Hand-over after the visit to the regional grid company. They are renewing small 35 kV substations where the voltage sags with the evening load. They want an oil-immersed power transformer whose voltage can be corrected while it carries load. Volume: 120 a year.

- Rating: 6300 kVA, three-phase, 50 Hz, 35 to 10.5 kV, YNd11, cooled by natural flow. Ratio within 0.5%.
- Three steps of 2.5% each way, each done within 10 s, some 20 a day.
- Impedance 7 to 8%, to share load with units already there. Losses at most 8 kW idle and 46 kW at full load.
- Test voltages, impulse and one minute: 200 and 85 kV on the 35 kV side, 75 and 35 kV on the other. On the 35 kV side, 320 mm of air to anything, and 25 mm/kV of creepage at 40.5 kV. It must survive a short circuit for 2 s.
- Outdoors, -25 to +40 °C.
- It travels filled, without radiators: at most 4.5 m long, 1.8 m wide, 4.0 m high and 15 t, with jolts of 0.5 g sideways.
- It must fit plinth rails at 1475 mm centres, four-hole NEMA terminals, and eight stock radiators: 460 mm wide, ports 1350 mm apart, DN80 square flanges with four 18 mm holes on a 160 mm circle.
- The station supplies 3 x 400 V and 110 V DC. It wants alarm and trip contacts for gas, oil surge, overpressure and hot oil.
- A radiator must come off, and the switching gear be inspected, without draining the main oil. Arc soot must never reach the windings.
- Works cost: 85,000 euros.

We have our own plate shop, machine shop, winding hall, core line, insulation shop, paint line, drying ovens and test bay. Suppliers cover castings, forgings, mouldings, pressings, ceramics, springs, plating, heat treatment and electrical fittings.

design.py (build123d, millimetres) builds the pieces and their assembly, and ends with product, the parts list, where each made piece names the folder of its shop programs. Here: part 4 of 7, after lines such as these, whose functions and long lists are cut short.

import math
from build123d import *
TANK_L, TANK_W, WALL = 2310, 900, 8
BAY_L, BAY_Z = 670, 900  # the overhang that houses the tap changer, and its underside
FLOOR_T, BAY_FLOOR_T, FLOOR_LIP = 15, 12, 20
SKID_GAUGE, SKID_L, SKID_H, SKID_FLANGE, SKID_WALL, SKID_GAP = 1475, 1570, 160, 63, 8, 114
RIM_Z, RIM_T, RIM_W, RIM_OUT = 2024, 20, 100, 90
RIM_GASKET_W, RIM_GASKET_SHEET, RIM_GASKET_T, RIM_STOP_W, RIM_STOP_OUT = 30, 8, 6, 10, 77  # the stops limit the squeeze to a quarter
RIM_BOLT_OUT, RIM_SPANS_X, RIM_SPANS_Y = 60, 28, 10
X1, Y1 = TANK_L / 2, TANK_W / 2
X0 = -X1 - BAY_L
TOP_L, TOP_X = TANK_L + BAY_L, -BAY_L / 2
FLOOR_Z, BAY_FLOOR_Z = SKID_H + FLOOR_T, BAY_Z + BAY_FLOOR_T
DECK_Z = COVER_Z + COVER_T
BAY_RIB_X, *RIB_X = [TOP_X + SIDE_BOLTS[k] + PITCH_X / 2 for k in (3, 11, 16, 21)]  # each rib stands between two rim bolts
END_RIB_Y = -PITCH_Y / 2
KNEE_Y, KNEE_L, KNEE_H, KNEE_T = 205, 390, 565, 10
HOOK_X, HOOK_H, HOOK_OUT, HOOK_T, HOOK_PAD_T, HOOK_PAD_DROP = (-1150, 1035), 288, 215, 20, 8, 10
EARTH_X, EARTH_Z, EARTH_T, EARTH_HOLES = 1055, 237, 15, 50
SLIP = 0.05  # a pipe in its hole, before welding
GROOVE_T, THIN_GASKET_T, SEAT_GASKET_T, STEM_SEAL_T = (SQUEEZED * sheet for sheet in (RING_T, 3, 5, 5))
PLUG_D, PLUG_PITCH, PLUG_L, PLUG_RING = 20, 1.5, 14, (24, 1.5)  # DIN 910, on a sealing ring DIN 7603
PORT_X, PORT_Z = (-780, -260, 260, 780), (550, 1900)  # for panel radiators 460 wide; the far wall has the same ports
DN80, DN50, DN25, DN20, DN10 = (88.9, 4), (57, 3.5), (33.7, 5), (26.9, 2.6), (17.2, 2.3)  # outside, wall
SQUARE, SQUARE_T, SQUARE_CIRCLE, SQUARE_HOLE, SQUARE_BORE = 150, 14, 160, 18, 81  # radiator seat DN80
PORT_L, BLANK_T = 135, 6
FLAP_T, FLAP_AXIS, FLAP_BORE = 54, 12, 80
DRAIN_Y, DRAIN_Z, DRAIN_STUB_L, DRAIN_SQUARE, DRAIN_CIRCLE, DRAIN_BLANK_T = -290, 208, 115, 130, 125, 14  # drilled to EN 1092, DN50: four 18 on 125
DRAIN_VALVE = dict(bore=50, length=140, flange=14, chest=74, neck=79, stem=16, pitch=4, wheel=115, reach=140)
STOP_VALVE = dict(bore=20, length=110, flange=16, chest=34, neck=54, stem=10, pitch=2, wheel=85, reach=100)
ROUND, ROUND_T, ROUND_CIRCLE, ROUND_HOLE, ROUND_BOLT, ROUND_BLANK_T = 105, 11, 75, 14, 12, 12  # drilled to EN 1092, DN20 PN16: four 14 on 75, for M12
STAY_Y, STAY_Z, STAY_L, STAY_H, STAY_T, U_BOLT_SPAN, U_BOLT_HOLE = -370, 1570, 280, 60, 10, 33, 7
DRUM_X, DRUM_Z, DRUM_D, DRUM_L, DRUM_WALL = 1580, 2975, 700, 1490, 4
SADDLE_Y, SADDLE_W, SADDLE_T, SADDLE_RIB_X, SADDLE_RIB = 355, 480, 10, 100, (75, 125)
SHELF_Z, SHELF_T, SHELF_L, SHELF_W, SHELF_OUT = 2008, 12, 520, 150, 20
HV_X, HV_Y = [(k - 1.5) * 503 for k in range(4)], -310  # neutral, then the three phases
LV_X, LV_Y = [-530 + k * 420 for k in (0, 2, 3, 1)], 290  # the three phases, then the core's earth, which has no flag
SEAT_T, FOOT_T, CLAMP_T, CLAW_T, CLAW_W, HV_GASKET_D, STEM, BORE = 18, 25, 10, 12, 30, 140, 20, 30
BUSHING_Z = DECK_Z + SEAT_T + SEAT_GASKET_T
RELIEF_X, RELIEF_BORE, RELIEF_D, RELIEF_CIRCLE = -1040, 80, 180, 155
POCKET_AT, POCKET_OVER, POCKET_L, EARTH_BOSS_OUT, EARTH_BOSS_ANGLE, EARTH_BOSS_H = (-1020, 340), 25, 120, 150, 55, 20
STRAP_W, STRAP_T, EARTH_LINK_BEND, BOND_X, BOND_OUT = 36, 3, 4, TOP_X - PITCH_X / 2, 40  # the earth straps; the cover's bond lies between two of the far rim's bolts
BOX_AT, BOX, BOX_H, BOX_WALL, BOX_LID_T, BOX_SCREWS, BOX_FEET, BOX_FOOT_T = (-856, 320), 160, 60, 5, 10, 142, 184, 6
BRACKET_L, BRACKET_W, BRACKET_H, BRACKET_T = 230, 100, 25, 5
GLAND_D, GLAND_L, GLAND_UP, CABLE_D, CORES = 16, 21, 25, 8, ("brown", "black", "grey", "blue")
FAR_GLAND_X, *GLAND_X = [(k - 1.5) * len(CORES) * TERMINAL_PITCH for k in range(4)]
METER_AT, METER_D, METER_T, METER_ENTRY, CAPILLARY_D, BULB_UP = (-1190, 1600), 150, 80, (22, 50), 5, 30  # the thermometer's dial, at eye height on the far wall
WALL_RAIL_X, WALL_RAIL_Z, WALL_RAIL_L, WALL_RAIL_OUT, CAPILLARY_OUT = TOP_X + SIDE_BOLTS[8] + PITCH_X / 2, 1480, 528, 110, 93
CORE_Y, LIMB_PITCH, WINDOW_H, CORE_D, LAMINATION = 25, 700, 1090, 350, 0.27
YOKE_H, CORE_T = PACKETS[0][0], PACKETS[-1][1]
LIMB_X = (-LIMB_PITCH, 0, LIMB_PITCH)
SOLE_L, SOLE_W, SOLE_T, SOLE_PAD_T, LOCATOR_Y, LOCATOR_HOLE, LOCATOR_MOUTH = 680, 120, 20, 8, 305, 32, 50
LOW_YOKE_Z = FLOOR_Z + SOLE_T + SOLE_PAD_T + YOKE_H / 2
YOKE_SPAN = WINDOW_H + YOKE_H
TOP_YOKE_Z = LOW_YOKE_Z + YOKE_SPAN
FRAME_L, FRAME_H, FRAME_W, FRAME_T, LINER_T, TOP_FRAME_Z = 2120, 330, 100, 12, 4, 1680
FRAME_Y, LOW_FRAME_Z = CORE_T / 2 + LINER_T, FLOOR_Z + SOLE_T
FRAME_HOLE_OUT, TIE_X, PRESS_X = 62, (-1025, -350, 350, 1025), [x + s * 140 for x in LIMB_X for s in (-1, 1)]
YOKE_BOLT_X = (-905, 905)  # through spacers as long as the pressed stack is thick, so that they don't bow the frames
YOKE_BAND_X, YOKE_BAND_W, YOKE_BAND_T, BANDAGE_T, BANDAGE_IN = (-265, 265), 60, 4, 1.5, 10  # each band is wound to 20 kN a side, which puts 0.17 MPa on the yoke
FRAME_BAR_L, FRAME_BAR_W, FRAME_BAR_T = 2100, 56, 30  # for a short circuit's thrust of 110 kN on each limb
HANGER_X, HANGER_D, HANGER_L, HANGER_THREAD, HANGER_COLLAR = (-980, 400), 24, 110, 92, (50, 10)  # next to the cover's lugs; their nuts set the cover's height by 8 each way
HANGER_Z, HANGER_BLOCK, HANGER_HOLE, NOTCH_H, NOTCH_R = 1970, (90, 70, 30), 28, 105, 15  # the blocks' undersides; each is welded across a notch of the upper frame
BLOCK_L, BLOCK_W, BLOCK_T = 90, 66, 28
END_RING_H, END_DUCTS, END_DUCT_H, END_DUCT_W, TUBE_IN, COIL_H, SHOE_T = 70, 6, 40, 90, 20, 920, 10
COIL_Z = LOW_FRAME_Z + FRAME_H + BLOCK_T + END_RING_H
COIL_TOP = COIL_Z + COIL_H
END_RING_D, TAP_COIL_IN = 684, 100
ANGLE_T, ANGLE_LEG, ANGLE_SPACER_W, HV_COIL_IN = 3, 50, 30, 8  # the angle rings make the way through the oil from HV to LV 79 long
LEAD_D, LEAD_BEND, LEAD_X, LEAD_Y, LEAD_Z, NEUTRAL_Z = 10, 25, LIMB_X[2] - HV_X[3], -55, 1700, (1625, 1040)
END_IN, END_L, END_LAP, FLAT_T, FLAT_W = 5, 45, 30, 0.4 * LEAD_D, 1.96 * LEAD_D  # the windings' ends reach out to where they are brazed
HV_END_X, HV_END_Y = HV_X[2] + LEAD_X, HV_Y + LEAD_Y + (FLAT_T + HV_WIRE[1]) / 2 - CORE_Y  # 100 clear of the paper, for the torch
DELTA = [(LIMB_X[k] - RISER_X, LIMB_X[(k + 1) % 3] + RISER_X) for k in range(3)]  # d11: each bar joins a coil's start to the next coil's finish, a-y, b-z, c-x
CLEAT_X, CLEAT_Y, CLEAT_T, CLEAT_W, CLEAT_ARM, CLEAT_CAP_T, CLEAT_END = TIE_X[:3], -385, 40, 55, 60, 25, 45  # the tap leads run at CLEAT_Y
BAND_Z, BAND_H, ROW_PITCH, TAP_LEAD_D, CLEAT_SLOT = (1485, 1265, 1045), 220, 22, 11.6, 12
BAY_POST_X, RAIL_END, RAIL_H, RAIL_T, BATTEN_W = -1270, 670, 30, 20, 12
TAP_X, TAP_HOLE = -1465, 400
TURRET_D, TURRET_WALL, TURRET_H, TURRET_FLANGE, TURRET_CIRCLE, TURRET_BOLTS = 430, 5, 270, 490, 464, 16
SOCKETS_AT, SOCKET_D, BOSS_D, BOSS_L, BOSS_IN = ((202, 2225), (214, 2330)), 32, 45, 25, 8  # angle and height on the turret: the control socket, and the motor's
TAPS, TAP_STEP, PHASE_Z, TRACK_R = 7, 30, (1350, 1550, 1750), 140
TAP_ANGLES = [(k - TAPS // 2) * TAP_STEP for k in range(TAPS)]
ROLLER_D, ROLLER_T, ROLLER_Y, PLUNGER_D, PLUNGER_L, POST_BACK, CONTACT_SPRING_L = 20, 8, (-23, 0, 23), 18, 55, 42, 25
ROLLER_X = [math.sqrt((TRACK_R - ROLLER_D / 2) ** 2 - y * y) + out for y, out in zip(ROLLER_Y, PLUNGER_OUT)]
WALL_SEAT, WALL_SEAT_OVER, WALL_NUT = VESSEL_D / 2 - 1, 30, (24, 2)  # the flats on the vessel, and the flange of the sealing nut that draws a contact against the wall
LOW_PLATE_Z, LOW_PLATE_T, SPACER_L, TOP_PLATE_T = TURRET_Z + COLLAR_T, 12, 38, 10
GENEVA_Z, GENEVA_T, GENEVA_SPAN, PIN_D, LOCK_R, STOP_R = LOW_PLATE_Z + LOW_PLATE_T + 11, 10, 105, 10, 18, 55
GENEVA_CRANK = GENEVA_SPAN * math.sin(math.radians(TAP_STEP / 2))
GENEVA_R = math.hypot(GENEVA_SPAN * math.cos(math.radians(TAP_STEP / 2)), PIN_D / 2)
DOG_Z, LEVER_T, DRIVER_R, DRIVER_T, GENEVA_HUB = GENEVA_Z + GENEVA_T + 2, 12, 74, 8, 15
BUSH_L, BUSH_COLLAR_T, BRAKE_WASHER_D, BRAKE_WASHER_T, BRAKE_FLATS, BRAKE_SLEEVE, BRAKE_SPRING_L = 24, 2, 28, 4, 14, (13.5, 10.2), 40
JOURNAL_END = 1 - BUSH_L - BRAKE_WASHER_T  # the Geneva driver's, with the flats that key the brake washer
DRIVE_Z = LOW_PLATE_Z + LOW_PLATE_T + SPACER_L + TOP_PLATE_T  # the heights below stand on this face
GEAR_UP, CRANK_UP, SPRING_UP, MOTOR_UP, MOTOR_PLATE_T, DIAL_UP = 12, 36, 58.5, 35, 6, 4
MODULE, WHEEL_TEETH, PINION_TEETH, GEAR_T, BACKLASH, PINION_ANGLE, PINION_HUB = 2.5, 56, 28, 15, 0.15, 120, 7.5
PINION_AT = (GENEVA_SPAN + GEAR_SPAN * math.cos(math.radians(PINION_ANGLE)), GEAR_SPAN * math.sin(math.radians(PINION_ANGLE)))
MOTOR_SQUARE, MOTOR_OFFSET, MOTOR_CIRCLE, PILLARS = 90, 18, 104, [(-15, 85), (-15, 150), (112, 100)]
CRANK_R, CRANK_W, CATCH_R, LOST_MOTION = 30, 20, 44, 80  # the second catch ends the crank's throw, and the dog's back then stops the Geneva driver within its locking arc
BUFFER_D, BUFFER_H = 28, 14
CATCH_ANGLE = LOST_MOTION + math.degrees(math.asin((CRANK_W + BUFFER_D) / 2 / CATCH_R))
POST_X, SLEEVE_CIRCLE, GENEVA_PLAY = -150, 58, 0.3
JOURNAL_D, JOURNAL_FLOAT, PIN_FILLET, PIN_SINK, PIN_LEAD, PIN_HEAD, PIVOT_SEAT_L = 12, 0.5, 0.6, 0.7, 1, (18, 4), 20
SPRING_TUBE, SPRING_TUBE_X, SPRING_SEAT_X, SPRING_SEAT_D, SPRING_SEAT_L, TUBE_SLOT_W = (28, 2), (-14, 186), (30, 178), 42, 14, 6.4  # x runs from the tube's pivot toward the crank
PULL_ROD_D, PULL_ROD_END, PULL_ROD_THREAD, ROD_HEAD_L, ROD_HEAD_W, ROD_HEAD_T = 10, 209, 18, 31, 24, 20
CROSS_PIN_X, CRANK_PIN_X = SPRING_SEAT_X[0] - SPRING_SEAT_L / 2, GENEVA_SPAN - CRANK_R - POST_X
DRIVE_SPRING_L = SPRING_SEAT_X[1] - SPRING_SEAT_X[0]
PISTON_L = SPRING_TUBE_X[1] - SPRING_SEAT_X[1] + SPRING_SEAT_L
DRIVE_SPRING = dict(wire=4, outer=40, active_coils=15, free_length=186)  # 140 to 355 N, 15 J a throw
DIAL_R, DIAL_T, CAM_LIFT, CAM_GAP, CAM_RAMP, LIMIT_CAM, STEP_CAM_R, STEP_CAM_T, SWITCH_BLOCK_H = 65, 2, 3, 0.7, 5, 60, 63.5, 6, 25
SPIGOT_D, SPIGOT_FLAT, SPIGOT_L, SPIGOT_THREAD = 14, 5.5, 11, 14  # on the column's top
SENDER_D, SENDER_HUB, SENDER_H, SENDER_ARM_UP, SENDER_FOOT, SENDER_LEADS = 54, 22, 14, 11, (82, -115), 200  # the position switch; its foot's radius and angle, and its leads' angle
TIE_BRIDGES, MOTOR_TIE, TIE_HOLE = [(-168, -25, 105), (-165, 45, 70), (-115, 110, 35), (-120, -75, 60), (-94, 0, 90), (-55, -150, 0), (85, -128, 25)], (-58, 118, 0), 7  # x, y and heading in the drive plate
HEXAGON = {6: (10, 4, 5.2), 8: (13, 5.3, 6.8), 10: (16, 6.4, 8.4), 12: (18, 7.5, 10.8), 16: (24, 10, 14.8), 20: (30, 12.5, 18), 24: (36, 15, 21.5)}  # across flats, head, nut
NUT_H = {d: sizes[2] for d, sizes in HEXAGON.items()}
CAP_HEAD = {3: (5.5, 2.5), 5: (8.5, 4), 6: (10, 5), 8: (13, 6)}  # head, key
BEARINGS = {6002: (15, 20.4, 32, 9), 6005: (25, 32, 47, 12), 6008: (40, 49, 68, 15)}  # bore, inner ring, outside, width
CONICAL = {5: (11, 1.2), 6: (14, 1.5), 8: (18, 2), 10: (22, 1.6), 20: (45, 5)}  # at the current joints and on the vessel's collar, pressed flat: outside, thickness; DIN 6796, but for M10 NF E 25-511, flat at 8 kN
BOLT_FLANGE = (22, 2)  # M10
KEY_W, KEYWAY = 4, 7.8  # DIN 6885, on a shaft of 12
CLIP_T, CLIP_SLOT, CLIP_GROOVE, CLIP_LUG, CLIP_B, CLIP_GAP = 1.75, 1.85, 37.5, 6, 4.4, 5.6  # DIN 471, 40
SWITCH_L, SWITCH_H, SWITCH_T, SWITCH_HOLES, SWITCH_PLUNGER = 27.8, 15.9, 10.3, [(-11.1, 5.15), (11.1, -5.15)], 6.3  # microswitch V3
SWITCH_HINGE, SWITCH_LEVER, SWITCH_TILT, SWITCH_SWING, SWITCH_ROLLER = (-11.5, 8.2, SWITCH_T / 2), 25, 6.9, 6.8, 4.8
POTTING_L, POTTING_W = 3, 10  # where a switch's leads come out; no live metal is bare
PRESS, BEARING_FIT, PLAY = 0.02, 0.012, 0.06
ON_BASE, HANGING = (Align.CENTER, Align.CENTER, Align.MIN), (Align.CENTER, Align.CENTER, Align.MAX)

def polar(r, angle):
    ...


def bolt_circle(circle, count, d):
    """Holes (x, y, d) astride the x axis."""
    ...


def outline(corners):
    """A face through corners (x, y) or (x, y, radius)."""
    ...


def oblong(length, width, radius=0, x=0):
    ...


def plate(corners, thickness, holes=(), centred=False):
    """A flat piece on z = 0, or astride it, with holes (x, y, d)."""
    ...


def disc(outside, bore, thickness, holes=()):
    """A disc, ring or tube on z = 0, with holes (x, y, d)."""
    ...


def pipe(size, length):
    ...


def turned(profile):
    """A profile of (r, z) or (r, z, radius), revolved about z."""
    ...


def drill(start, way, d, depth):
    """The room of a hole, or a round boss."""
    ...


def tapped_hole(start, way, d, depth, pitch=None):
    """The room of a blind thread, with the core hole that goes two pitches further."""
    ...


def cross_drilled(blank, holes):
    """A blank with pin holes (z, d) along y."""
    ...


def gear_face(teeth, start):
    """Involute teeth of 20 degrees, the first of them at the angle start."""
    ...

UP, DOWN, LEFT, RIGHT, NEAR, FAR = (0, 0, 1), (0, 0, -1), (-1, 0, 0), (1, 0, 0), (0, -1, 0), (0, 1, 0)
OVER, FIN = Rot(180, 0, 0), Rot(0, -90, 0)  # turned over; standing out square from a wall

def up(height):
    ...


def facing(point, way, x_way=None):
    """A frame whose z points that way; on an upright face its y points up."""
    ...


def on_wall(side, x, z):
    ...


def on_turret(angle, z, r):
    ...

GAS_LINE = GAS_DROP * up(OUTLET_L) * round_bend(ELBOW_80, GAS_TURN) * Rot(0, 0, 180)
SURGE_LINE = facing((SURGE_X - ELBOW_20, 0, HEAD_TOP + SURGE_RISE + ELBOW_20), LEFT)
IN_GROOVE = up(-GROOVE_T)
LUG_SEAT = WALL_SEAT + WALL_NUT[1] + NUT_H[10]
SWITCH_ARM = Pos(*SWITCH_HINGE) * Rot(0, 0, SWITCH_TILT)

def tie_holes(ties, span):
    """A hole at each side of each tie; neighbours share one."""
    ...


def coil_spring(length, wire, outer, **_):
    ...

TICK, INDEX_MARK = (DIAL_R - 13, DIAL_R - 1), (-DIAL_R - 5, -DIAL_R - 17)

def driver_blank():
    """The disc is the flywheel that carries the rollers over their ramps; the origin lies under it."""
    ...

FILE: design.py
def make_geneva_driver():
    with BuildPart() as part:
        add(driver_blank())
        add(tapped_hole((0, 0, JOURNAL_END), UP, 10, 22), mode=Mode.SUBTRACT)
        with Locations([(0, s * (BRAKE_FLATS / 2 + 1), JOURNAL_END) for s in (-1, 1)]):
            Box(BRAKE_FLATS, 2, BRAKE_WASHER_T, align=ON_BASE, mode=Mode.SUBTRACT)
        with Locations((GENEVA_SPAN, 0, DRIVER_T)):
            Cylinder(GENEVA_R + 1, 2 * GENEVA_T, align=ON_BASE, mode=Mode.SUBTRACT)  # what is left of the boss locks the wheel
        with Locations((GENEVA_CRANK, 0, 0)):
            Hole((PIN_D - PRESS) / 2)
    return part.part


def geneva_blank(stock=0):
    bore = 12.5 - stock
    return turned([(bore, 0), (GENEVA_R, 0), (GENEVA_R, GENEVA_T), (20, GENEVA_T, 1), (20, GENEVA_T + GENEVA_HUB), (bore, GENEVA_T + GENEVA_HUB)])


def make_geneva_wheel():
    with BuildPart() as part:
        add(geneva_blank())
        with BuildSketch():
            with PolarLocations(GENEVA_SPAN, TAPS, TAP_ANGLES[0], TAPS * TAP_STEP):
                Circle(LOCK_R + GENEVA_PLAY)
            with PolarLocations(GENEVA_SPAN, TAPS - 1, TAP_ANGLES[0] + TAP_STEP / 2, (TAPS - 1) * TAP_STEP):
                SlotCenterToCenter(2 * GENEVA_CRANK + 1, PIN_D + 2 * GENEVA_PLAY)
            SlotArc(Edge.make_three_point_arc((0, STOP_R), (-STOP_R, 0), (0, -STOP_R)), PIN_D + 0.2)  # end stops
            with PolarLocations(35, 4, 45):
                Circle(4)  # for clamping on the mill
        extrude(amount=GENEVA_T, mode=Mode.SUBTRACT)
    return cross_drilled(part.part, [(DOG_Z + LEVER_T / 2 - GENEVA_Z, 6)])


def make_crank_sleeve():
    seat, bore, clip, top = 20 + BEARING_FIT / 2, 16 - BEARING_FIT / 2, GEAR_UP + GEAR_T, CRANK_UP - 2
    groove = [(seat, clip), (CLIP_GROOVE / 2, clip), (CLIP_GROOVE / 2, clip + CLIP_SLOT), (seat, clip + CLIP_SLOT)]
    with BuildPart() as part:
        add(turned([(bore, -TOP_PLATE_T), (20 - PLAY / 2, -TOP_PLATE_T), (20 - PLAY / 2, 0), (35, 0), (35, 6), (23, 6), (23, GEAR_UP), (seat, GEAR_UP), *groove, (seat, top - 1),
                    (seat - 0.5, top), (bore, top), (bore, top - 9), (14, top - 9), (14, 9 - TOP_PLATE_T), (bore, 9 - TOP_PLATE_T)]))
        with PolarLocations(SLEEVE_CIRCLE / 2, 4, 45):
            Hole(2.75)
    return part.part


def crank_shaft_blank():
    low, top, seat, end = DOG_Z - DRIVE_Z, CRANK_UP + LEVER_T, (15 + BEARING_FIT) / 2, (15 - PRESS) / 2
    return turned([(0, low), (end - 0.5, low), (end, low + 0.5), (end, -TOP_PLATE_T - 1), (seat, -TOP_PLATE_T), (seat, CRANK_UP - 2), (9.5, CRANK_UP - 2), (9.5, CRANK_UP),
                   (end, CRANK_UP), (end, top - 0.5), (end - 0.5, top), (0, top)])


def make_crank_shaft():
    return cross_drilled(crank_shaft_blank(), [(z + LEVER_T / 2, 6 - PRESS) for z in (DOG_Z - DRIVE_Z, CRANK_UP)])


def make_crank_dog():
    """Takes the Geneva pin along for the last quarter turn of the winding, while the wheel is still locked; the pin enters its slot 15 degrees past dead centre."""
    with BuildPart() as part:
        with BuildSketch() as sketch:
            Circle(34)
            with Locations((-PIN_D / 2, 0)):
                Rectangle(50, 80, align=(Align.MIN, Align.CENTER), mode=Mode.SUBTRACT)
            Circle(15)
            fillet(sketch.vertices(), 1)
            Circle(7.5, mode=Mode.SUBTRACT)
        extrude(amount=LEVER_T)
    return cross_drilled(part.part, [(LEVER_T / 2, 6)])


def make_spring_crank():
    with BuildPart() as part:
        with BuildSketch():
            Circle(15)
            Rectangle(CATCH_R + 5, CRANK_W, align=(Align.MIN, Align.CENTER))
        extrude(amount=LEVER_T)
        Hole(7.5)
        with Locations((CRANK_R, 0, LEVER_T)):
            CounterSinkHole(PIN_D / 2, PIN_D / 2 + PIN_SINK, counter_sink_angle=90)
    return cross_drilled(part.part, [(LEVER_T / 2, 6)])


def headed_pin(seat_length, eye, stock=0):
    """Goes through an eye, and is pressed into the piece under it; stock is left for the grinder."""
    seat, journal, head = PIN_D / 2 + PRESS + stock, (JOURNAL_D - PLAY) / 2 + stock, seat_length + eye + 2 * JOURNAL_FLOAT
    r, top = PIN_HEAD[0] / 2, head + PIN_HEAD[1]
    return turned([(0, 0), (seat - 0.3 - stock, 0), (seat, PIN_LEAD), (seat, seat_length - stock, PIN_FILLET), (journal, seat_length - stock), (journal, head - stock, PIN_FILLET),
                   (r, head - stock), (r, top, 1), (0, top)])


def make_crank_pin(stock=0):
    return headed_pin(LEVER_T, ROD_HEAD_T, stock)


def make_pivot_pin(stock=0):
    return headed_pin(PIVOT_SEAT_L, SPRING_TUBE[0], stock)


def wheel_blank():
    """It rests on its bearing's outer ring; the boss on top is the step switch's cam."""
    seat, tip, cam, top = (BEARINGS[6008][2] - BEARING_FIT) / 2, MODULE * (WHEEL_TEETH / 2 + 1), STEP_CAM_R + CAM_LIFT, GEAR_T + STEP_CAM_T
    return turned([(seat, 0), (tip, 0), (tip, GEAR_T), (cam, GEAR_T), (cam, top), (31, top), (31, GEAR_T), (seat, GEAR_T)])


def make_drive_wheel():
    with BuildPart() as part:
        add(wheel_blank())
        extrude(gear_face(WHEEL_TEETH, PINION_ANGLE), GEAR_T + STEP_CAM_T, dir=UP, mode=Mode.INTERSECT)
        with Locations((0, -STEP_CAM_R, GEAR_T)):
            Box(60, 2 * CAM_LIFT, STEP_CAM_T, align=(Align.CENTER, Align.MAX, Align.MIN), mode=Mode.SUBTRACT)  # home
        with Locations(polar(-CATCH_R, CATCH_ANGLE), polar(-CATCH_R, -CATCH_ANGLE)):
            Hole((PIN_D - PRESS) / 2)
    return part.part


def make_catch_buffer():
    return disc(BUFFER_D, PIN_D + SLIP, BUFFER_H)


def pinion_blank():
    tip, top = MODULE * (PINION_TEETH / 2 + 1), GEAR_T + PINION_HUB
    return turned([(6, 0), (tip, 0), (tip, GEAR_T), (14, GEAR_T), (14, top), (6, top)])


def make_motor_pinion():
    with BuildPart() as part:
        add(pinion_blank())
        extrude(gear_face(PINION_TEETH, PINION_ANGLE + 180 + 180 / PINION_TEETH), GEAR_T + PINION_HUB, dir=UP, mode=Mode.INTERSECT)
        Box(KEYWAY, KEY_W, GEAR_T + PINION_HUB, align=(Align.MIN, Align.CENTER, Align.MIN), mode=Mode.SUBTRACT)
        add(drill((0, 0, GEAR_T + PINION_HUB / 2), LEFT, 4, 15), mode=Mode.SUBTRACT)
    return part.part


def make_spring_tube():
    """Swings on its post, with the spring round it; the cross pin runs in its slots."""
    back, front = SPRING_TUBE_X
    with BuildPart() as part:
        with Locations(Plane.YZ.offset(back)):
            add(pipe(SPRING_TUBE, front - back))
        Hole(JOURNAL_D / 2)
        with BuildSketch(Plane.XZ):
            with Locations((CROSS_PIN_X + CRANK_R, 0)):
                SlotCenterToCenter(2 * CRANK_R + 6, TUBE_SLOT_W)
        extrude(amount=SPRING_TUBE[0], both=True, mode=Mode.SUBTRACT)
    return part.part


def make_tube_cap():
    """Seats the spring, and guides the pull rod."""
    r, socket, floor = SPRING_SEAT_D / 2, SPRING_TUBE[0] / 2 + SLIP, SPRING_TUBE_X[1] - SPRING_SEAT_X[1]
    return turned([(socket, 0), (r, 0), (r, 3), (r - 6, SPRING_SEAT_L), (PULL_ROD_D / 2, SPRING_SEAT_L), (PULL_ROD_D / 2, floor), (socket, floor)])


def pull_rod_blank():
    """Its piston runs in the tube. The crank pin and the cross pin, on which the origin lies, keep its thread from unscrewing."""
    piston, r = SPRING_TUBE[0] / 2 - SPRING_TUBE[1] - 0.2, (PULL_ROD_D - PLAY) / 2
    back, seat, end = -SPRING_SEAT_L / 2, PISTON_L - SPRING_SEAT_L / 2, PULL_ROD_END - CROSS_PIN_X
    return turned([(0, back), (piston, back, 1), (piston, seat), (r, seat, 2), (r, end - 1), (r - 1, end), (0, end)])


def make_pull_rod():
    return cross_drilled(pull_rod_blank(), [(0, 6 - PRESS)])


def collar_blank():
    return disc(SPRING_SEAT_D, SPRING_TUBE[0] + 0.5, SPRING_SEAT_L)


def make_spring_collar():
    """Seats the spring's moving end."""
    return cross_drilled(collar_blank(), [(SPRING_SEAT_L / 2, 6 - PRESS)])


def make_rod_head():
    with BuildPart() as part:
        with BuildSketch():
            Circle(ROD_HEAD_W / 2)
            Rectangle(ROD_HEAD_L, ROD_HEAD_W, align=(Align.MAX, Align.CENTER))
        extrude(amount=ROD_HEAD_T / 2, both=True)
        Hole(JOURNAL_D / 2)
        add(tapped_hole((-ROD_HEAD_L, 0, 0), RIGHT, PULL_ROD_D, PULL_ROD_THREAD + 0.5), mode=Mode.SUBTRACT)
    return part.part

def make_drive_spring():
    return coil_spring(DRIVE_SPRING_L, **DRIVE_SPRING)


def make_spring_post():
    top, r = SPRING_UP - SPRING_TUBE[0] / 2 - JOURNAL_FLOAT, PIN_D / 2
    seat = top - PIVOT_SEAT_L - 2
    return turned([(4, 0), (20, 0), (20, 8), (12, 20), (12, top), (r + PIN_SINK, top), (r, top - PIN_SINK), (r, seat), (4, seat)])


def spigot_hole(play):
    with BuildSketch() as sketch:
        Circle(SPIGOT_D / 2 + play)
        with Locations((SPIGOT_FLAT + PLAY / 2 + play, 0)):
            Rectangle(SPIGOT_D, SPIGOT_D, align=(Align.MIN, Align.CENTER), mode=Mode.SUBTRACT)
    return sketch.sketch


def make_position_switch_rotor():
    with BuildPart() as part:
        with BuildSketch(Plane.XY.offset(DIAL_UP + DIAL_T)):
            Circle(SENDER_HUB / 2)
            add(spigot_hole(0), mode=Mode.SUBTRACT)
        extrude(amount=SENDER_H)
    return part.part


def make_position_switch_case():
    """Tells the controller on which tap the column itself stands; its arm reaches over the dial to the drive plate."""
    low, (reach, angle) = DIAL_UP + DIAL_T + 2, SENDER_FOOT
    with BuildPart() as part:
        add(drill((0, 0, low), UP, SENDER_D, SENDER_H - 3))
        with BuildSketch(Plane.XY.offset(low)):
            with Locations(polar(reach / 2, angle)):
                SlotCenterToCenter(reach, 16, rotation=angle)
        extrude(amount=SENDER_ARM_UP - low)
        with Locations(polar(reach, angle)):
            Cylinder(7, low, align=ON_BASE)
            Hole(2.75)
        Hole(SENDER_HUB / 2 + 0.1)
    return part.part


def make_position_dial():
    ramp = [polar(DIAL_R, LIMIT_CAM + CAM_RAMP), polar(DIAL_R + 2 * CAM_LIFT, LIMIT_CAM - CAM_RAMP)]
    with BuildPart() as part:
        with BuildSketch():
            add(outline([(0, 0), *ramp, (2 * DIAL_R, 0), *[(x, -y) for x, y in ramp[::-1]]]))  # the cam of the limit switches
            Circle(DIAL_R + CAM_LIFT, mode=Mode.INTERSECT)
            Circle(DIAL_R)
            add(spigot_hole(0.1), mode=Mode.SUBTRACT)
        extrude(amount=DIAL_T)
        with BuildSketch(Plane.XY.offset(DIAL_T)):
            with PolarLocations(sum(TICK) / 2, TAPS, TAP_ANGLES[0] - 90, TAPS * TAP_STEP):
                Rectangle(TICK[1] - TICK[0], 0.5)
        extrude(amount=-0.3, mode=Mode.SUBTRACT)
    return part.part


MOTOR_HOLES = [(x, y + MOTOR_OFFSET) for x, y, _ in bolt_circle(MOTOR_CIRCLE, 4, 6)]


def make_motor_plate():
    holes = [(*PINION_AT, 20)] + [(PINION_AT[0] + x, PINION_AT[1] + y, 6.6) for x, y in MOTOR_HOLES] + [(x, y, 6.6) for x, y in PILLARS] + tie_holes([MOTOR_TIE], 2 * TIE_HOLE)
    return plate([(-27, 60, 8), (124, 60, 8), (124, 125, 8), (98, 162, 8), (-27, 162, 8), (-68, 131, 8), (-68, 105, 8)], MOTOR_PLATE_T, holes)


def make_motor_pillar():
    return disc(14, 6.6, MOTOR_UP)


def make_tap_motor_case():
    """The origin lies on the gear head's face, on the output shaft."""
    with BuildPart() as part:
        with BuildSketch():
            with Locations((0, MOTOR_OFFSET)):
                RectangleRounded(MOTOR_SQUARE, MOTOR_SQUARE, 8)
        extrude(amount=68)
        with Locations((0, MOTOR_OFFSET, 0)):
            Cylinder(MOTOR_SQUARE / 2 - 1, 165, align=ON_BASE)
        fillet(part.edges().group_by(Axis.Z)[-1], 6)
        with BuildSketch(part.faces().sort_by(Axis.Z)[-1]):
            RegularPolygon(3, 6, major_radius=False)  # in the rotor's end
        extrude(amount=-10, mode=Mode.SUBTRACT)
        Cylinder(6.1, 30, align=ON_BASE, mode=Mode.SUBTRACT)
        with Locations(*MOTOR_HOLES):
            Cylinder(3, 12, align=ON_BASE, mode=Mode.SUBTRACT)
    return part.part


def make_tap_motor_shaft():
    with BuildPart() as part:
        add(drill((0, 0, -32), UP, 12 - PRESS, 61.9))
        with Locations((5.5, 0, -20)):
            Box(KEY_W, KEY_W, 20)
    return part.part


# ---------------------------------------------------------------- pieces: standard parts
def hexagon(flats, height):
    """A hexagon with its corners turned off."""
    r, edge = flats / 2, flats * 0.062
    with BuildPart() as part:
        with BuildSketch():
            RegularPolygon(r, 6, major_radius=False)
        extrude(amount=height)
        add(turned([(0, 0), (r * 1.2, 0), (r * 1.2, height - 1.4 * edge), (r * 0.97, height), (0, height)]), mode=Mode.INTERSECT)
    return part.part


def make_bolt(d, length):
    with BuildPart() as part:
        add(hexagon(*HEXAGON[d][:2]))
        Cylinder(d / 2, length, align=HANGING)
    return part.part


def make_nut(d):
    with BuildPart() as part:
        add(hexagon(HEXAGON[d][0], NUT_H[d]))
        Hole(d / 2)
    return part.part


def make_screw(d, length):
    with BuildPart() as part:
        Cylinder(CAP_HEAD[d][0] / 2, d, align=ON_BASE)
        Cylinder(d / 2, length, align=HANGING)
        with BuildSketch(Plane.XY.offset(d)):
            RegularPolygon(CAP_HEAD[d][1] / 2, 6, major_radius=False)
        extrude(amount=-0.55 * d, mode=Mode.SUBTRACT)
    return part.part


def collared(fastener, d, outside, thickness):
    """A nut or screw on its flange, or on its captive washer."""
    with BuildPart() as part:
        add(disc(outside, d, thickness))
        with Locations((0, 0, thickness)):
            add(fastener)
    return part.part


def make_contact_nut(d):
    return collared(make_nut(d), d, *CONICAL[d])


def make_sealing_nut():
    return collared(make_nut(10), 10, *WALL_NUT)  # one piece with the ring in its face


def make_contact_screw(d, length):
    return collared(make_screw(d, length), d, *CONICAL[d])


def make_flange_bolt(d, length):
    return collared(make_bolt(d, length + BOLT_FLANGE[1]), d, *BOLT_FLANGE)


def make_set_screw(d, length):
    with BuildPart() as part:
        add(turned([(0, -length), (d / 2 - 0.5, -length), (d / 2, 0.5 - length), (d / 2, 0), (0, 0)]))
        with BuildSketch():
            RegularPolygon(d / 4, 6, major_radius=False)
        extrude(amount=-0.6 * d, mode=Mode.SUBTRACT)
    return part.part


def make_stud(d, length):
    with BuildPart() as part:
        Cylinder(d / 2, length, align=HANGING)
    return part.part


def make_dowel(d, length):
    with BuildPart() as part:
        Cylinder(d / 2, length, align=ON_BASE)
        chamfer(part.edges().filter_by(GeomType.CIRCLE), 0.5)
    return part.part


def make_inner_ring(number):
    bore, ring, _, width = BEARINGS[number]
    return disc(ring, bore, width)


def make_outer_ring(number):
    _, ring, outside, width = BEARINGS[number]
    return disc(outside, ring + 0.4, width)  # with the balls and their cage


def make_circlip():
    inner, across = CLIP_GROOVE / 2, CLIP_GAP / 2 + 2.5
    with BuildPart() as part:
        with BuildSketch():
            with Locations((0, 0.2 * CLIP_B)):
                Circle(inner + 0.8 * CLIP_B)
            with Locations((-across, -0.6 * inner), (across, -0.6 * inner)):
                Rectangle(5, inner + CLIP_LUG, align=(Align.CENTER, Align.MAX))
            Circle(inner + CLIP_LUG, mode=Mode.INTERSECT)
            Circle(inner, mode=Mode.SUBTRACT)
            Rectangle(CLIP_GAP, inner + 2 * CLIP_LUG, align=(Align.CENTER, Align.MAX), mode=Mode.SUBTRACT)
            with Locations((-across, -inner - 2.9), (across, -inner - 2.9)):
                Circle(1.25, mode=Mode.SUBTRACT)
        extrude(amount=CLIP_T)
    return part.part


def make_switch_body():
    with BuildPart() as part:
        add(plate(oblong(SWITCH_L, SWITCH_H, 1), SWITCH_T, [(x, y, 3.1) for x, y in SWITCH_HOLES]))
        with Locations([(SWITCH_HINGE[0], SWITCH_H / 2 + 0.2, z) for z in (1.2, SWITCH_T - 1.2)]):
            Box(3, 2, 2.4)
        with Locations(SWITCH_HINGE):
            Cylinder(0.8, SWITCH_T - 2, mode=Mode.SUBTRACT)
        add(drill((SWITCH_PLUNGER, SWITCH_H / 2, SWITCH_T / 2), NEAR, 4, 6), mode=Mode.SUBTRACT)
        with Locations((0, -(SWITCH_H + POTTING_L) / 2, SWITCH_T / 2)):
            Box(POTTING_W, POTTING_L, SWITCH_T - 2)
    return part.part


def make_switch_lever():
    with BuildPart() as part:
        with Locations(SWITCH_ARM):
            Cylinder(0.7, SWITCH_T - 2.2)
            with Locations((SWITCH_LEVER / 2, 0.65)):
                Box(SWITCH_LEVER, 0.5, 4.4)
            with Locations([(SWITCH_LEVER, 0.9 + SWITCH_ROLLER / 4, z) for z in (-1.95, 1.95)]):
                Box(3, SWITCH_ROLLER / 2 + 1, 0.5)
            with Locations((SWITCH_LEVER, 1.2 + SWITCH_ROLLER / 2)):
                Cylinder(SWITCH_ROLLER / 2, 3.2)
                Cylinder(0.8, 5)
        add(drill((SWITCH_PLUNGER, SWITCH_H / 2 + 2.9, SWITCH_T / 2), NEAR, 3, 4))
    return part.part


def make_oil_plug():
    with BuildPart() as part:
        add(hexagon(19, 12))
        Cylinder(12.5, 4, align=ON_BASE)
        Cylinder(PLUG_D / 2, PLUG_L, align=HANGING)
    return collared(part.part, PLUG_D, *PLUG_RING)  # one piece with its ring


# ---------------------------------------------------------------- where each copy goes, what holds it, and in which order
PLACES, JOINS, BODIES, JOINTS, ORDER, POSTS = {}, [], {"tank": []}, [], [], []
OWN = {"x": RIGHT, "-x": LEFT, "y": FAR, "-y": NEAR, "z": UP, "-z": DOWN}


def point(spot):
    return [round(v, 4) + 0.0 for v in spot.position]


def heading(spot, way="z"):
    """A direction in the product; a name is one of the copy's own axes."""
    way = (spot * Pos(OWN[way])).position - spot.position if way in OWN else Vector(way)
    return [round(v, 6) + 0.0 for v in way]


def moves(spot, path):
    return [[v * length for v in heading(spot, leg)] for leg, length in path]


def travel(piece):
    """How far a piece moves on its way in."""
    kind, _, size = piece.rpartition(" ")
    if kind in ("Bolt", "Fibre bolt", "Screw", "Contact screw", "Collar screw", "Stud", "Dowel"):
        return int(size.split("x")[1]) + 5
    return 45 if kind in ("Nut", "Brass nut") else 1400 if size in ("cylinder", "winding", "ring", "stem", "vessel", "terminal", "carrier") else 300


def fit(steps, piece, spots, way="z", to=(), each=(), by="weld", body=None, path=None):
    """Puts copies of a piece at spots, from that way or along a path of (way, length), joined to all of `to` and one by one to those of `each`."""
    names, batches = [], {}
    for k, spot in enumerate(spots if isinstance(spots, list) else [spots]):
        PLACES.setdefault(piece, []).append(spot)
        names.append(name := f"{piece}-{len(PLACES[piece])}")
        JOINS.extend([name, other, by] for other in [*to, *(row[k] for row in each)])
        move = {"path": moves(spot, path)} if path else {"from": heading(spot, way), "travel": travel(piece)}
        batches.setdefault(str(move), {"put": [], **move})["put"].append(name)
    if body:
        BODIES.setdefault(body, []).extend(names)
    steps.extend(batches.values())
    return names


def aside(steps, name, own_steps, way=UP, length=400):
    """Builds a group on the bench, then puts it on."""
    steps += [{"group": name, "steps": own_steps}, {"put": ["@" + name], "from": list(way), "travel": length}]


def wind_on(steps, piece, spots, **bonded):
    """Winds copies onto what is there; their resin bonds them in drying."""
    steps.append({"put": (names := fit([], piece, spots, by="glue", **bonded)), "in_place": "wound"})
    return names


def unit(steps, fixed, moving, spot, way, body, on=None):
    """The two parts of a bought unit go in together."""
    pair = fit([], fixed, spot, body=on) + fit([], moving, spot, body=body)
    steps.append({"put": pair, "from": heading(spot, way), "travel": travel(pair[0])})
    return pair


def hinge(name, spot, way="z", on="tank", **more):
    JOINTS.append({"name": name, "type": "hinge", "on": on, "moves": name, "at": point(spot), "axis": heading(spot, way), **more})


def ring_of(spot, circle, count):
    return [spot * Pos(x, y) for x, y, _ in bolt_circle(circle, count, 0)]


def round_about(spot, circle, count):
    """As ring_of, each with its x pointing outward."""
    return [spot * Rot(0, 0, (k + 0.5) * 360 / count) * Pos(circle / 2, 0) for k in range(count)]


def in_pairs(spot, circle):
    """A flange's four holes, each with its x pointing to the nearer side."""
    return [spot * Rot(0, 0, side) * Pos(*polar(circle / 2, angle)) for side in (0, 180) for angle in (-45, 45)]


def beside_chest(spot, circle):
    """As in_pairs, with y pointing to the side: a hexagon there turns a flat to the valve's chest."""
    return [hole * Rot(0, 0, -90) for hole in in_pairs(spot, circle)]


def bolted(steps, heads, d, length, grip, *sideways):
    """Bolts with their heads at these spots, and nuts beyond the grip; where room is short, both come by the moves given."""
    fit(steps, f"Bolt M{d}x{length}", heads, path=sideways and [("z", length + 5), *sideways])
    fit(steps, f"Nut M{d}", [head * up(-grip) * OVER for head in heads], path=sideways and [("z", length - grip + 1), *sideways])


def drain_bolts(steps, face, grip):
    """Their nuts come in from either side of the valve's chest."""
    heads = beside_chest(face, DRAIN_CIRCLE)
    fit(steps, "Bolt M16x45", heads, path=[("z", 50), ("y", 300)])
    fit(steps, "Nut M16", [head * up(-grip) * OVER for head in heads], path=[("z", 18), ("-y", 300)])


def sprung_nuts(steps, palms, *sideways):
    """A nut on its conical washer under each of these palms on a stem."""
    fit(steps, "Contact nut M20", [palm * OVER for palm in palms], path=[(DOWN, 32), *sideways])


def butterfly_valve(steps, name, spot, swing):
    pair = fit([], "Butterfly body", spot) + fit([], "Butterfly disc", spot * up(FLAP_AXIS) * Rot(-swing[0], 0, 0) * up(-FLAP_AXIS), body=name)
    steps.append({"put": pair, "from": heading(spot), "travel": travel(pair[0])})
    hinge(name, spot * up(FLAP_AXIS), "x", range=list(swing), holds_by=pair)


def wheel_valve(steps, name, piece, sizes, spot):
    pair = unit(steps, piece + " body", piece + " wheel", spot, "z", name)
    hinge(name, spot * up(sizes["length"] / 2), "y", type="screw", pitch=sizes["pitch"], range=[0, 360 * sizes["bore"] / sizes["pitch"]], holds_by=pair)


def stop_valve(steps, name, spot):
    """Under the tapped flange at spot, with its outlet blanked; all bolts go in from between the valve's own flanges."""
    inlet = spot * up(ROUND_T + THIN_GASKET_T)
    outlet, flange, way = inlet * up(STOP_VALVE["length"]), STOP_VALVE["flange"], [("z", 31), ("y", 45), (DOWN, 400), (NEAR, 700)]
    fit(steps, "Round gasket", spot * up(ROUND_T))
    wheel_valve(steps, name, "Stop valve", STOP_VALVE, inlet)
    fit(steps, "Bolt M12x30", beside_chest(inlet * up(flange), ROUND_CIRCLE), path=way)
    fit(steps, "Round gasket", outlet)
    fit(steps, "Round blank", outlet * up(THIN_GASKET_T))
    fit(steps, "Bolt M12x30", beside_chest(outlet * OVER * up(flange), ROUND_CIRCLE), path=way)


SIDES = (-1, 1)
PORTS = [(s, on_wall(s, x, z)) for s in SIDES for z in PORT_Z for x in PORT_X]
DRAIN = facing((-X1, DRAIN_Y, DRAIN_Z), LEFT)
EARTH_PADS = [on_wall(s, -s * EARTH_X, EARTH_Z) for s in SIDES]
BOND_ON_COVER, BOND_ON_RIM = Pos(BOND_X, Y1 + RIM_BOLT_OUT, DECK_Z), Pos(BOND_X, Y1 + RIM_BOLT_OUT, RIM_Z) * OVER
SHELVES = [Pos(DRUM_X, s * (SADDLE_Y + SHELF_OUT), SHELF_Z) * Rot(0, 0, 90 - 90 * s) for s in SIDES]
HV_SPOTS, LV_SPOTS = [Pos(x, HV_Y, BUSHING_Z) for x in HV_X], [Pos(x, LV_Y, BUSHING_Z) for x in LV_X]
GAS_RELAY, SURGE_RELAY, RELIEF = GAS_LINE * up(SQUARE_T) * Rot(0, 0, 90), SURGE_LINE * up(ROUND_T + THIN_GASKET_T), Pos(RELIEF_X, 0, DECK_Z + SEAT_T)
TERMINAL_BOX = Pos(*BOX_AT, DECK_Z + BRACKET_H)
GLANDS = [TERMINAL_BOX * facing((x, -BOX / 2, GLAND_UP), NEAR) for x in GLAND_X] + [TERMINAL_BOX * facing((FAR_GLAND_X, BOX / 2, GLAND_UP), FAR)]
METER, BULB, WALL_RAIL = on_wall(1, *METER_AT) * up(BRACKET_H), Pos(*POCKET_AT, DECK_Z + POCKET_OVER), on_wall(1, WALL_RAIL_X, WALL_RAIL_Z) * FIN
FRAMES = [Pos(0, CORE_Y + s * FRAME_Y, 0) * Rot(0, 0, 90 - 90 * s) for s in SIDES]
HANGERS = [[f * Pos(s * x, FRAME_T / 2, HANGER_Z) for x in HANGER_X] for s, f in zip(SIDES, FRAMES)]
TAP, CRANK = Pos(TAP_X, 0, 0), Pos(TAP_X + GENEVA_SPAN, 0, DRIVE_Z)
SPRING_POST, PINION = Pos(TAP_X + POST_X, 0, DRIVE_Z), TAP * Pos(*PINION_AT, DRIVE_Z)
DRIVE, SOCKETS = TAP * up(DRIVE_Z), [on_turret(*at, TURRET_D / 2 - BOSS_IN) for at in SOCKETS_AT]
CONTACTS = [TAP * up(z) * Rot(0, 0, a) for z in PHASE_Z for a in TAP_ANGLES]
ROLLERS = [TAP * Pos(x, y, z) for z in PHASE_Z for x, y in zip(ROLLER_X, ROLLER_Y)]
LUGS = [c * facing((LUG_SEAT, 0, 0), RIGHT) for c in CONTACTS]
CLEATS = [("Long cleat", BAY_POST_X, BAND_Z), ("Long cleat", CLEAT_X[0], BAND_Z), ("Middle cleat", CLEAT_X[1], BAND_Z[1:]), ("Short cleat", CLEAT_X[2], BAND_Z[2:])]


def weld_tank(steps):
    channels = []
    for x in (-SKID_GAUGE / 2, SKID_GAUGE / 2):
        channels += fit([], "Skid channel", [Pos(x + s * SKID_GAP / 2, 0, 0) * Rot(0, 0, 90 - 90 * s) for s in SIDES])
    floor = fit(steps, "Floor", up(SKID_H), to=channels)
    steps.append({"put": channels, "from": list(DOWN), "travel": 200})
    for k, x in enumerate((-SKID_GAUGE / 2, SKID_GAUGE / 2)):
        for s in SIDES:
            fit(steps, "Skid tie", Pos(x, s * SKID_L / 2) * Rot(0, 0, 90 - 90 * s), "y", channels[2 * k:2 * k + 2])
    fit(steps, "Locator", [Pos(x, CORE_Y + s * LOCATOR_Y, FLOOR_Z) for x in LIMB_X[::2] for s in SIDES], to=floor)
    ends = fit(steps, "End wall", facing((X1 - WALL, 0, (RIM_Z + FLOOR_Z) / 2), RIGHT), UP, floor)
    low = fit(steps, "Drain wall", facing((-X1, 0, (BAY_FLOOR_Z + FLOOR_Z) / 2), RIGHT), UP, floor)
    bay = fit(steps, "Bay floor", Pos(-X1, 0, BAY_Z), UP, low)
    fit(steps, "Bay knee", [facing((-X1, s * KNEE_Y, BAY_Z), LEFT) * FIN for s in SIDES], LEFT, low + bay)
    ends += fit(steps, "Bay wall", facing((X0, 0, (RIM_Z + BAY_FLOOR_Z) / 2), RIGHT), UP, bay)
    walls = {s: fit(steps, "Side wall", facing((0, s * (Y1 - WALL / 2), FLOOR_Z), NEAR), UP, floor + ends + low + bay) for s in SIDES}
    for s in SIDES:
        fit(steps, "Bay bracket", Pos(WALL - X1, s * (Y1 - WALL), BAY_Z + BAY_FLOOR_T / 2) * Rot(90 + 90 * s, 0, 0), UP, low + walls[s])
    edges = [Pos(TOP_X, s * Y1, RIM_Z) * Rot(0, 0, 90 - 90 * s) for s in SIDES] + [Pos(x, 0, RIM_Z) * Rot(0, 0, a) for x, a in ((X1, -90), (X0, 90))]
    rims = fit(steps, "Side rim", [e * Pos(0, RIM_OUT - RIM_W / 2) for e in edges[:2]], each=[walls[-1] + walls[1]])
    rims += fit(steps, "End rim", [e * Pos(0, RIM_OUT - RIM_W / 2) for e in edges[2:]], to=rims, each=[ends])
    fit(steps, "Side gasket stop", [e * Pos(0, RIM_STOP_OUT, RIM_T) for e in edges[:2]], each=[rims])  # the stops are stitch-welded, to keep the rim flat
    fit(steps, "End gasket stop", [e * Pos(0, RIM_STOP_OUT, RIM_T) for e in edges[2:]], each=[rims[2:]])
    for s, rim, pad in zip(SIDES, rims, EARTH_PADS):
        fit(steps, "Long rib", [on_wall(s, x, FLOOR_Z) * FIN for x in RIB_X], "x", walls[s] + floor + [rim])
        fit(steps, "Short rib", on_wall(s, BAY_RIB_X, BAY_FLOOR_Z) * FIN, "x", walls[s] + bay + [rim])
        pads = fit(steps, "Hook pad", [on_wall(s, x, RIM_Z - HOOK_PAD_DROP - HOOK_H / 2) for x in HOOK_X], to=walls[s])
        fit(steps, "Lifting hook", [on_wall(s, x, RIM_Z - HOOK_H) * up(HOOK_PAD_T) * FIN for x in HOOK_X], "x", [rim], [pads])
        fit(steps, "Earth pad", pad, to=walls[s])
        ports = [spot for side, spot in PORTS if side == s]
        stubs = fit(steps, "Port pipe", [p * up(-WALL) for p in ports], to=walls[s])
        fit(steps, "Port gusset", [p * Pos(0, -DN80[0] / 2) * FIN for p in ports], "x", walls[s], [stubs])
        fit(steps, "Square flange", [p * up(PORT_L) for p in ports], each=[stubs])
    fit(steps, "Short rib", facing((X0, END_RIB_Y, BAY_FLOOR_Z), LEFT) * FIN, "x", [ends[1], rims[3], *bay])
    fit(steps, "Long rib", facing((X1, END_RIB_Y, FLOOR_Z), RIGHT) * FIN, "x", [ends[0], rims[2], *floor])
    fit(steps, "Earth boss", BOND_ON_RIM, to=rims[1:2])
    fit(steps, "Box bracket", METER * up(-BRACKET_H), to=walls[1])
    fit(steps, "Wall cable rail", WALL_RAIL, "x", walls[1])
    fit(steps, "Pipe stay", Pos(X0, STAY_Y, STAY_Z), LEFT, ends[1:])
    stub = fit(steps, "Drain stub", DRAIN, to=low)
    fit(steps, "Drain flange", DRAIN * up(DRAIN_STUB_L), to=stub)
    arms = fit(steps, "Conservator arm", [facing((X1, s * SADDLE_Y, SHELF_Z), RIGHT) * FIN for s in SIDES], RIGHT, ends[:1])
    fit(steps, "Saddle plate", SHELVES, each=[arms])
    return edges


def fit_valves(steps):
    for k, (side, port) in enumerate(PORTS):
        seat = port * up(PORT_L + SQUARE_T)
        butterfly_valve(steps, f"radiator valve {k + 1}", seat, (0, 90))
        heads = ring_of(port * up(PORT_L) * OVER, SQUARE_CIRCLE, 4)
        for pair, way in ((heads[::3], "x"), (heads[1:3], "-x")):
            fit(steps, "Bolt M16x110", pair, path=[("z", 112), (way, 45), ("-z", 400)])
        fit(steps, "Port blank", seat * up(FLAP_T))
        fit(steps, "Nut M16", ring_of(seat * up(FLAP_T + BLANK_T), SQUARE_CIRCLE, 4))
    flange = DRAIN_VALVE["flange"]
    inner = DRAIN * up(DRAIN_STUB_L + flange)
    outer = inner * up(DRAIN_VALVE["length"])
    fit(steps, "Drain gasket", inner * IN_GROOVE)
    wheel_valve(steps, "drain valve", "Drain valve", DRAIN_VALVE, inner)
    drain_bolts(steps, inner * up(-flange) * OVER, 2 * flange)
    fit(steps, "Drain gasket", outer * OVER * IN_GROOVE, "-z")
    fit(steps, "Drain blank", outer)
    drain_bolts(steps, outer * up(DRAIN_BLANK_T), flange + DRAIN_BLANK_T)
    fit(steps, "Oil plug", outer * up(DRAIN_BLANK_T))


def stack_core(steps):
    """Its bolts and nuts are tightened again after drying, and set with thread locker."""
    soles = [Pos(x, CORE_Y, FLOOR_Z) for x in LIMB_X]
    middle = Pos(0, CORE_Y, LOW_YOKE_Z + YOKE_SPAN / 2)

    def clamp(frame, z, bar, bar_z, way, yoke_z, band, blocks=([], [])):
        fit(steps, "Frame liner", [f * facing((0, -LINER_T, yoke_z), FAR) for f in FRAMES], path=[("z", 50), (UP, 1600)])
        for f, spots in zip(FRAMES, blocks):
            name, = fit(welded := [], frame, f * up(z))
            fit(welded, bar, f * Pos(0, FRAME_HOLE_OUT, z + bar_z), "y", [name])
            fit(welded, "Hanger block", spots, to=[name])
            aside(steps, name.lower(), welded, heading(f, way))
        fit(steps, "Frame spacer", [facing((x, CORE_Y - CORE_T / 2, yoke_z), FAR) for x in YOKE_BOLT_X], UP)
        bolted(steps, [FRAMES[0] * facing((x, FRAME_T, yoke_z), FAR) for x in YOKE_BOLT_X], 20, 380, 2 * (FRAME_Y + FRAME_T))
        wind_on(steps, band, [facing((x, CORE_Y, 0), RIGHT) for x in YOKE_BAND_X], to=[frame + "-1", frame + "-2"])

    yoke = fit(steps, "Yoke", Pos(0, CORE_Y, LOW_YOKE_Z))
    limbs = fit(steps, "Centre limb", middle, to=yoke, by="glue")  # limbs and yokes are step-lapped sheet by sheet, clamped by the frames, and only varnished
    limbs += fit(steps, "Outer limb", [middle * Rot(0, 0, a) * Pos(LIMB_PITCH, 0) for a in (180, 0)], to=yoke, by="glue")
    wind_on(steps, "Limb bandage", [middle * Pos(x, 0) * Rot(0, 0, 90) for x in (0, *LIMB_X[::2])], each=[limbs])
    clamp("Lower frame", LOW_FRAME_Z, "Anchor bar", FRAME_H - FRAME_T - FRAME_BAR_T, "y", LOW_YOKE_Z, "Lower yoke band")
    pads = fit(steps, "Sole pad", [s * up(SOLE_T) for s in soles], DOWN)
    fit(steps, "Core sole", soles, DOWN, each=[pads], by="glue")
    fit(steps, "Bolt M16x30", [f * Pos(x, FRAME_HOLE_OUT, LOW_FRAME_Z + FRAME_T) for f in FRAMES for x in LIMB_X], path=[(UP, 35), ("y", 200)])
    seats = [fit(steps, "Coil seat", [f * Pos(s * x, FRAME_HOLE_OUT + 4, LOW_FRAME_Z + FRAME_H) for x in LIMB_X]) for s, f in zip(SIDES, FRAMES)]
    coils = [Pos(x, CORE_Y, COIL_Z) for x in LIMB_X]
    rings = fit(steps, "End ring", [c * up(-END_RING_H) for c in coils], each=seats, by="glue")
    for phase, coil, ring in zip("ABC", coils, rings):  # a phase is wound from the inside out on one mandrel, so no winding slides on another
        fit(layers := [], "Core cylinder", tube := coil * up(-TUBE_IN), to=[ring], by="glue")
        low = wind_on(layers, "LV winding", coil)
        wind_on(layers, "LV duct", coil, to=low)
        wind_on(layers, "Main cylinder", tube, to=[ring])
        high = wind_on(layers, "HV winding", coil * up(HV_COIL_IN))
        wind_on(layers, "Angle ring", coil * up(COIL_H) * OVER, to=high)
        former = wind_on(layers, "Tap cylinder", tube)
        taps = wind_on(layers, "Tap winding", coil * up(TAP_COIL_IN), to=former)
        wind_on(layers, "Tap collar", coil * up(COIL_H - TAP_COIL_IN), to=taps)
        aside(steps, "coil " + phase, layers, length=1400)
    rings = fit(steps, "End ring", [c * up(COIL_H + END_RING_H) * OVER for c in coils], UP, each=[[f"Angle ring-{k + 1}" for k in range(3)]], by="glue")
    for k, phase in enumerate("ABC"):  # risers and links are brazed by torch
        ends = [f"LV winding-{k + 1}", f"LV winding-{(k + 1) % 3 + 1}"]
        fit(steps, "LV riser " + phase, [Pos(x, CORE_Y, COIL_TOP) for x in DELTA[k]], each=[ends], by="solder")
        fit(steps, "Tap link", facing((LIMB_X[k] + HV_END_X, HV_Y + LEAD_Y, COIL_Z + END_IN + (TAP_COIL_IN + HV_COIL_IN) / 2), NEAR), NEAR, [f"HV winding-{k + 1}", f"Tap winding-{k + 1}"], by="solder")
    shoes = [f * Pos(x, FRAME_HOLE_OUT, COIL_TOP + END_RING_H) for f in FRAMES for x in PRESS_X]
    fit(steps, "Coil seat", [FRAMES[0] * Pos(-x, FRAME_HOLE_OUT, COIL_TOP + END_RING_H) for x in LIMB_X], each=[rings], by="glue")
    fit(steps, "Coil block", shoes[len(PRESS_X):], each=[[ring for ring in rings for _ in SIDES]], by="glue")  # the LV ends come out between them
    fit(steps, "Pressure shoe", [s * up(BLOCK_T) for s in shoes])
    yoke = fit(steps, "Yoke", Pos(0, CORE_Y, TOP_YOKE_Z) * OVER, UP, limbs, by="glue")
    clamp("Upper frame", TOP_FRAME_Z, "Press bar", FRAME_T, UP, TOP_YOKE_Z, "Upper yoke band", HANGERS)
    ties, screws = ([f * Pos(x, FRAME_HOLE_OUT, TOP_FRAME_Z + FRAME_T + FRAME_BAR_T) for f in FRAMES for x in row] for row in (TIE_X, PRESS_X))
    fit(steps, "Cleat post", [facing((x, 0, 0), RIGHT) for x in CLEAT_X], NEAR)
    fit(steps, "Stud M20x1270", [t * up(25) for t in ties])
    fit(steps, "Nut M20", ties + screws)
    fit(steps, "Bolt M20x110", [s * up(BLOCK_T + SHOE_T + 110) for s in shoes])  # pressure screws
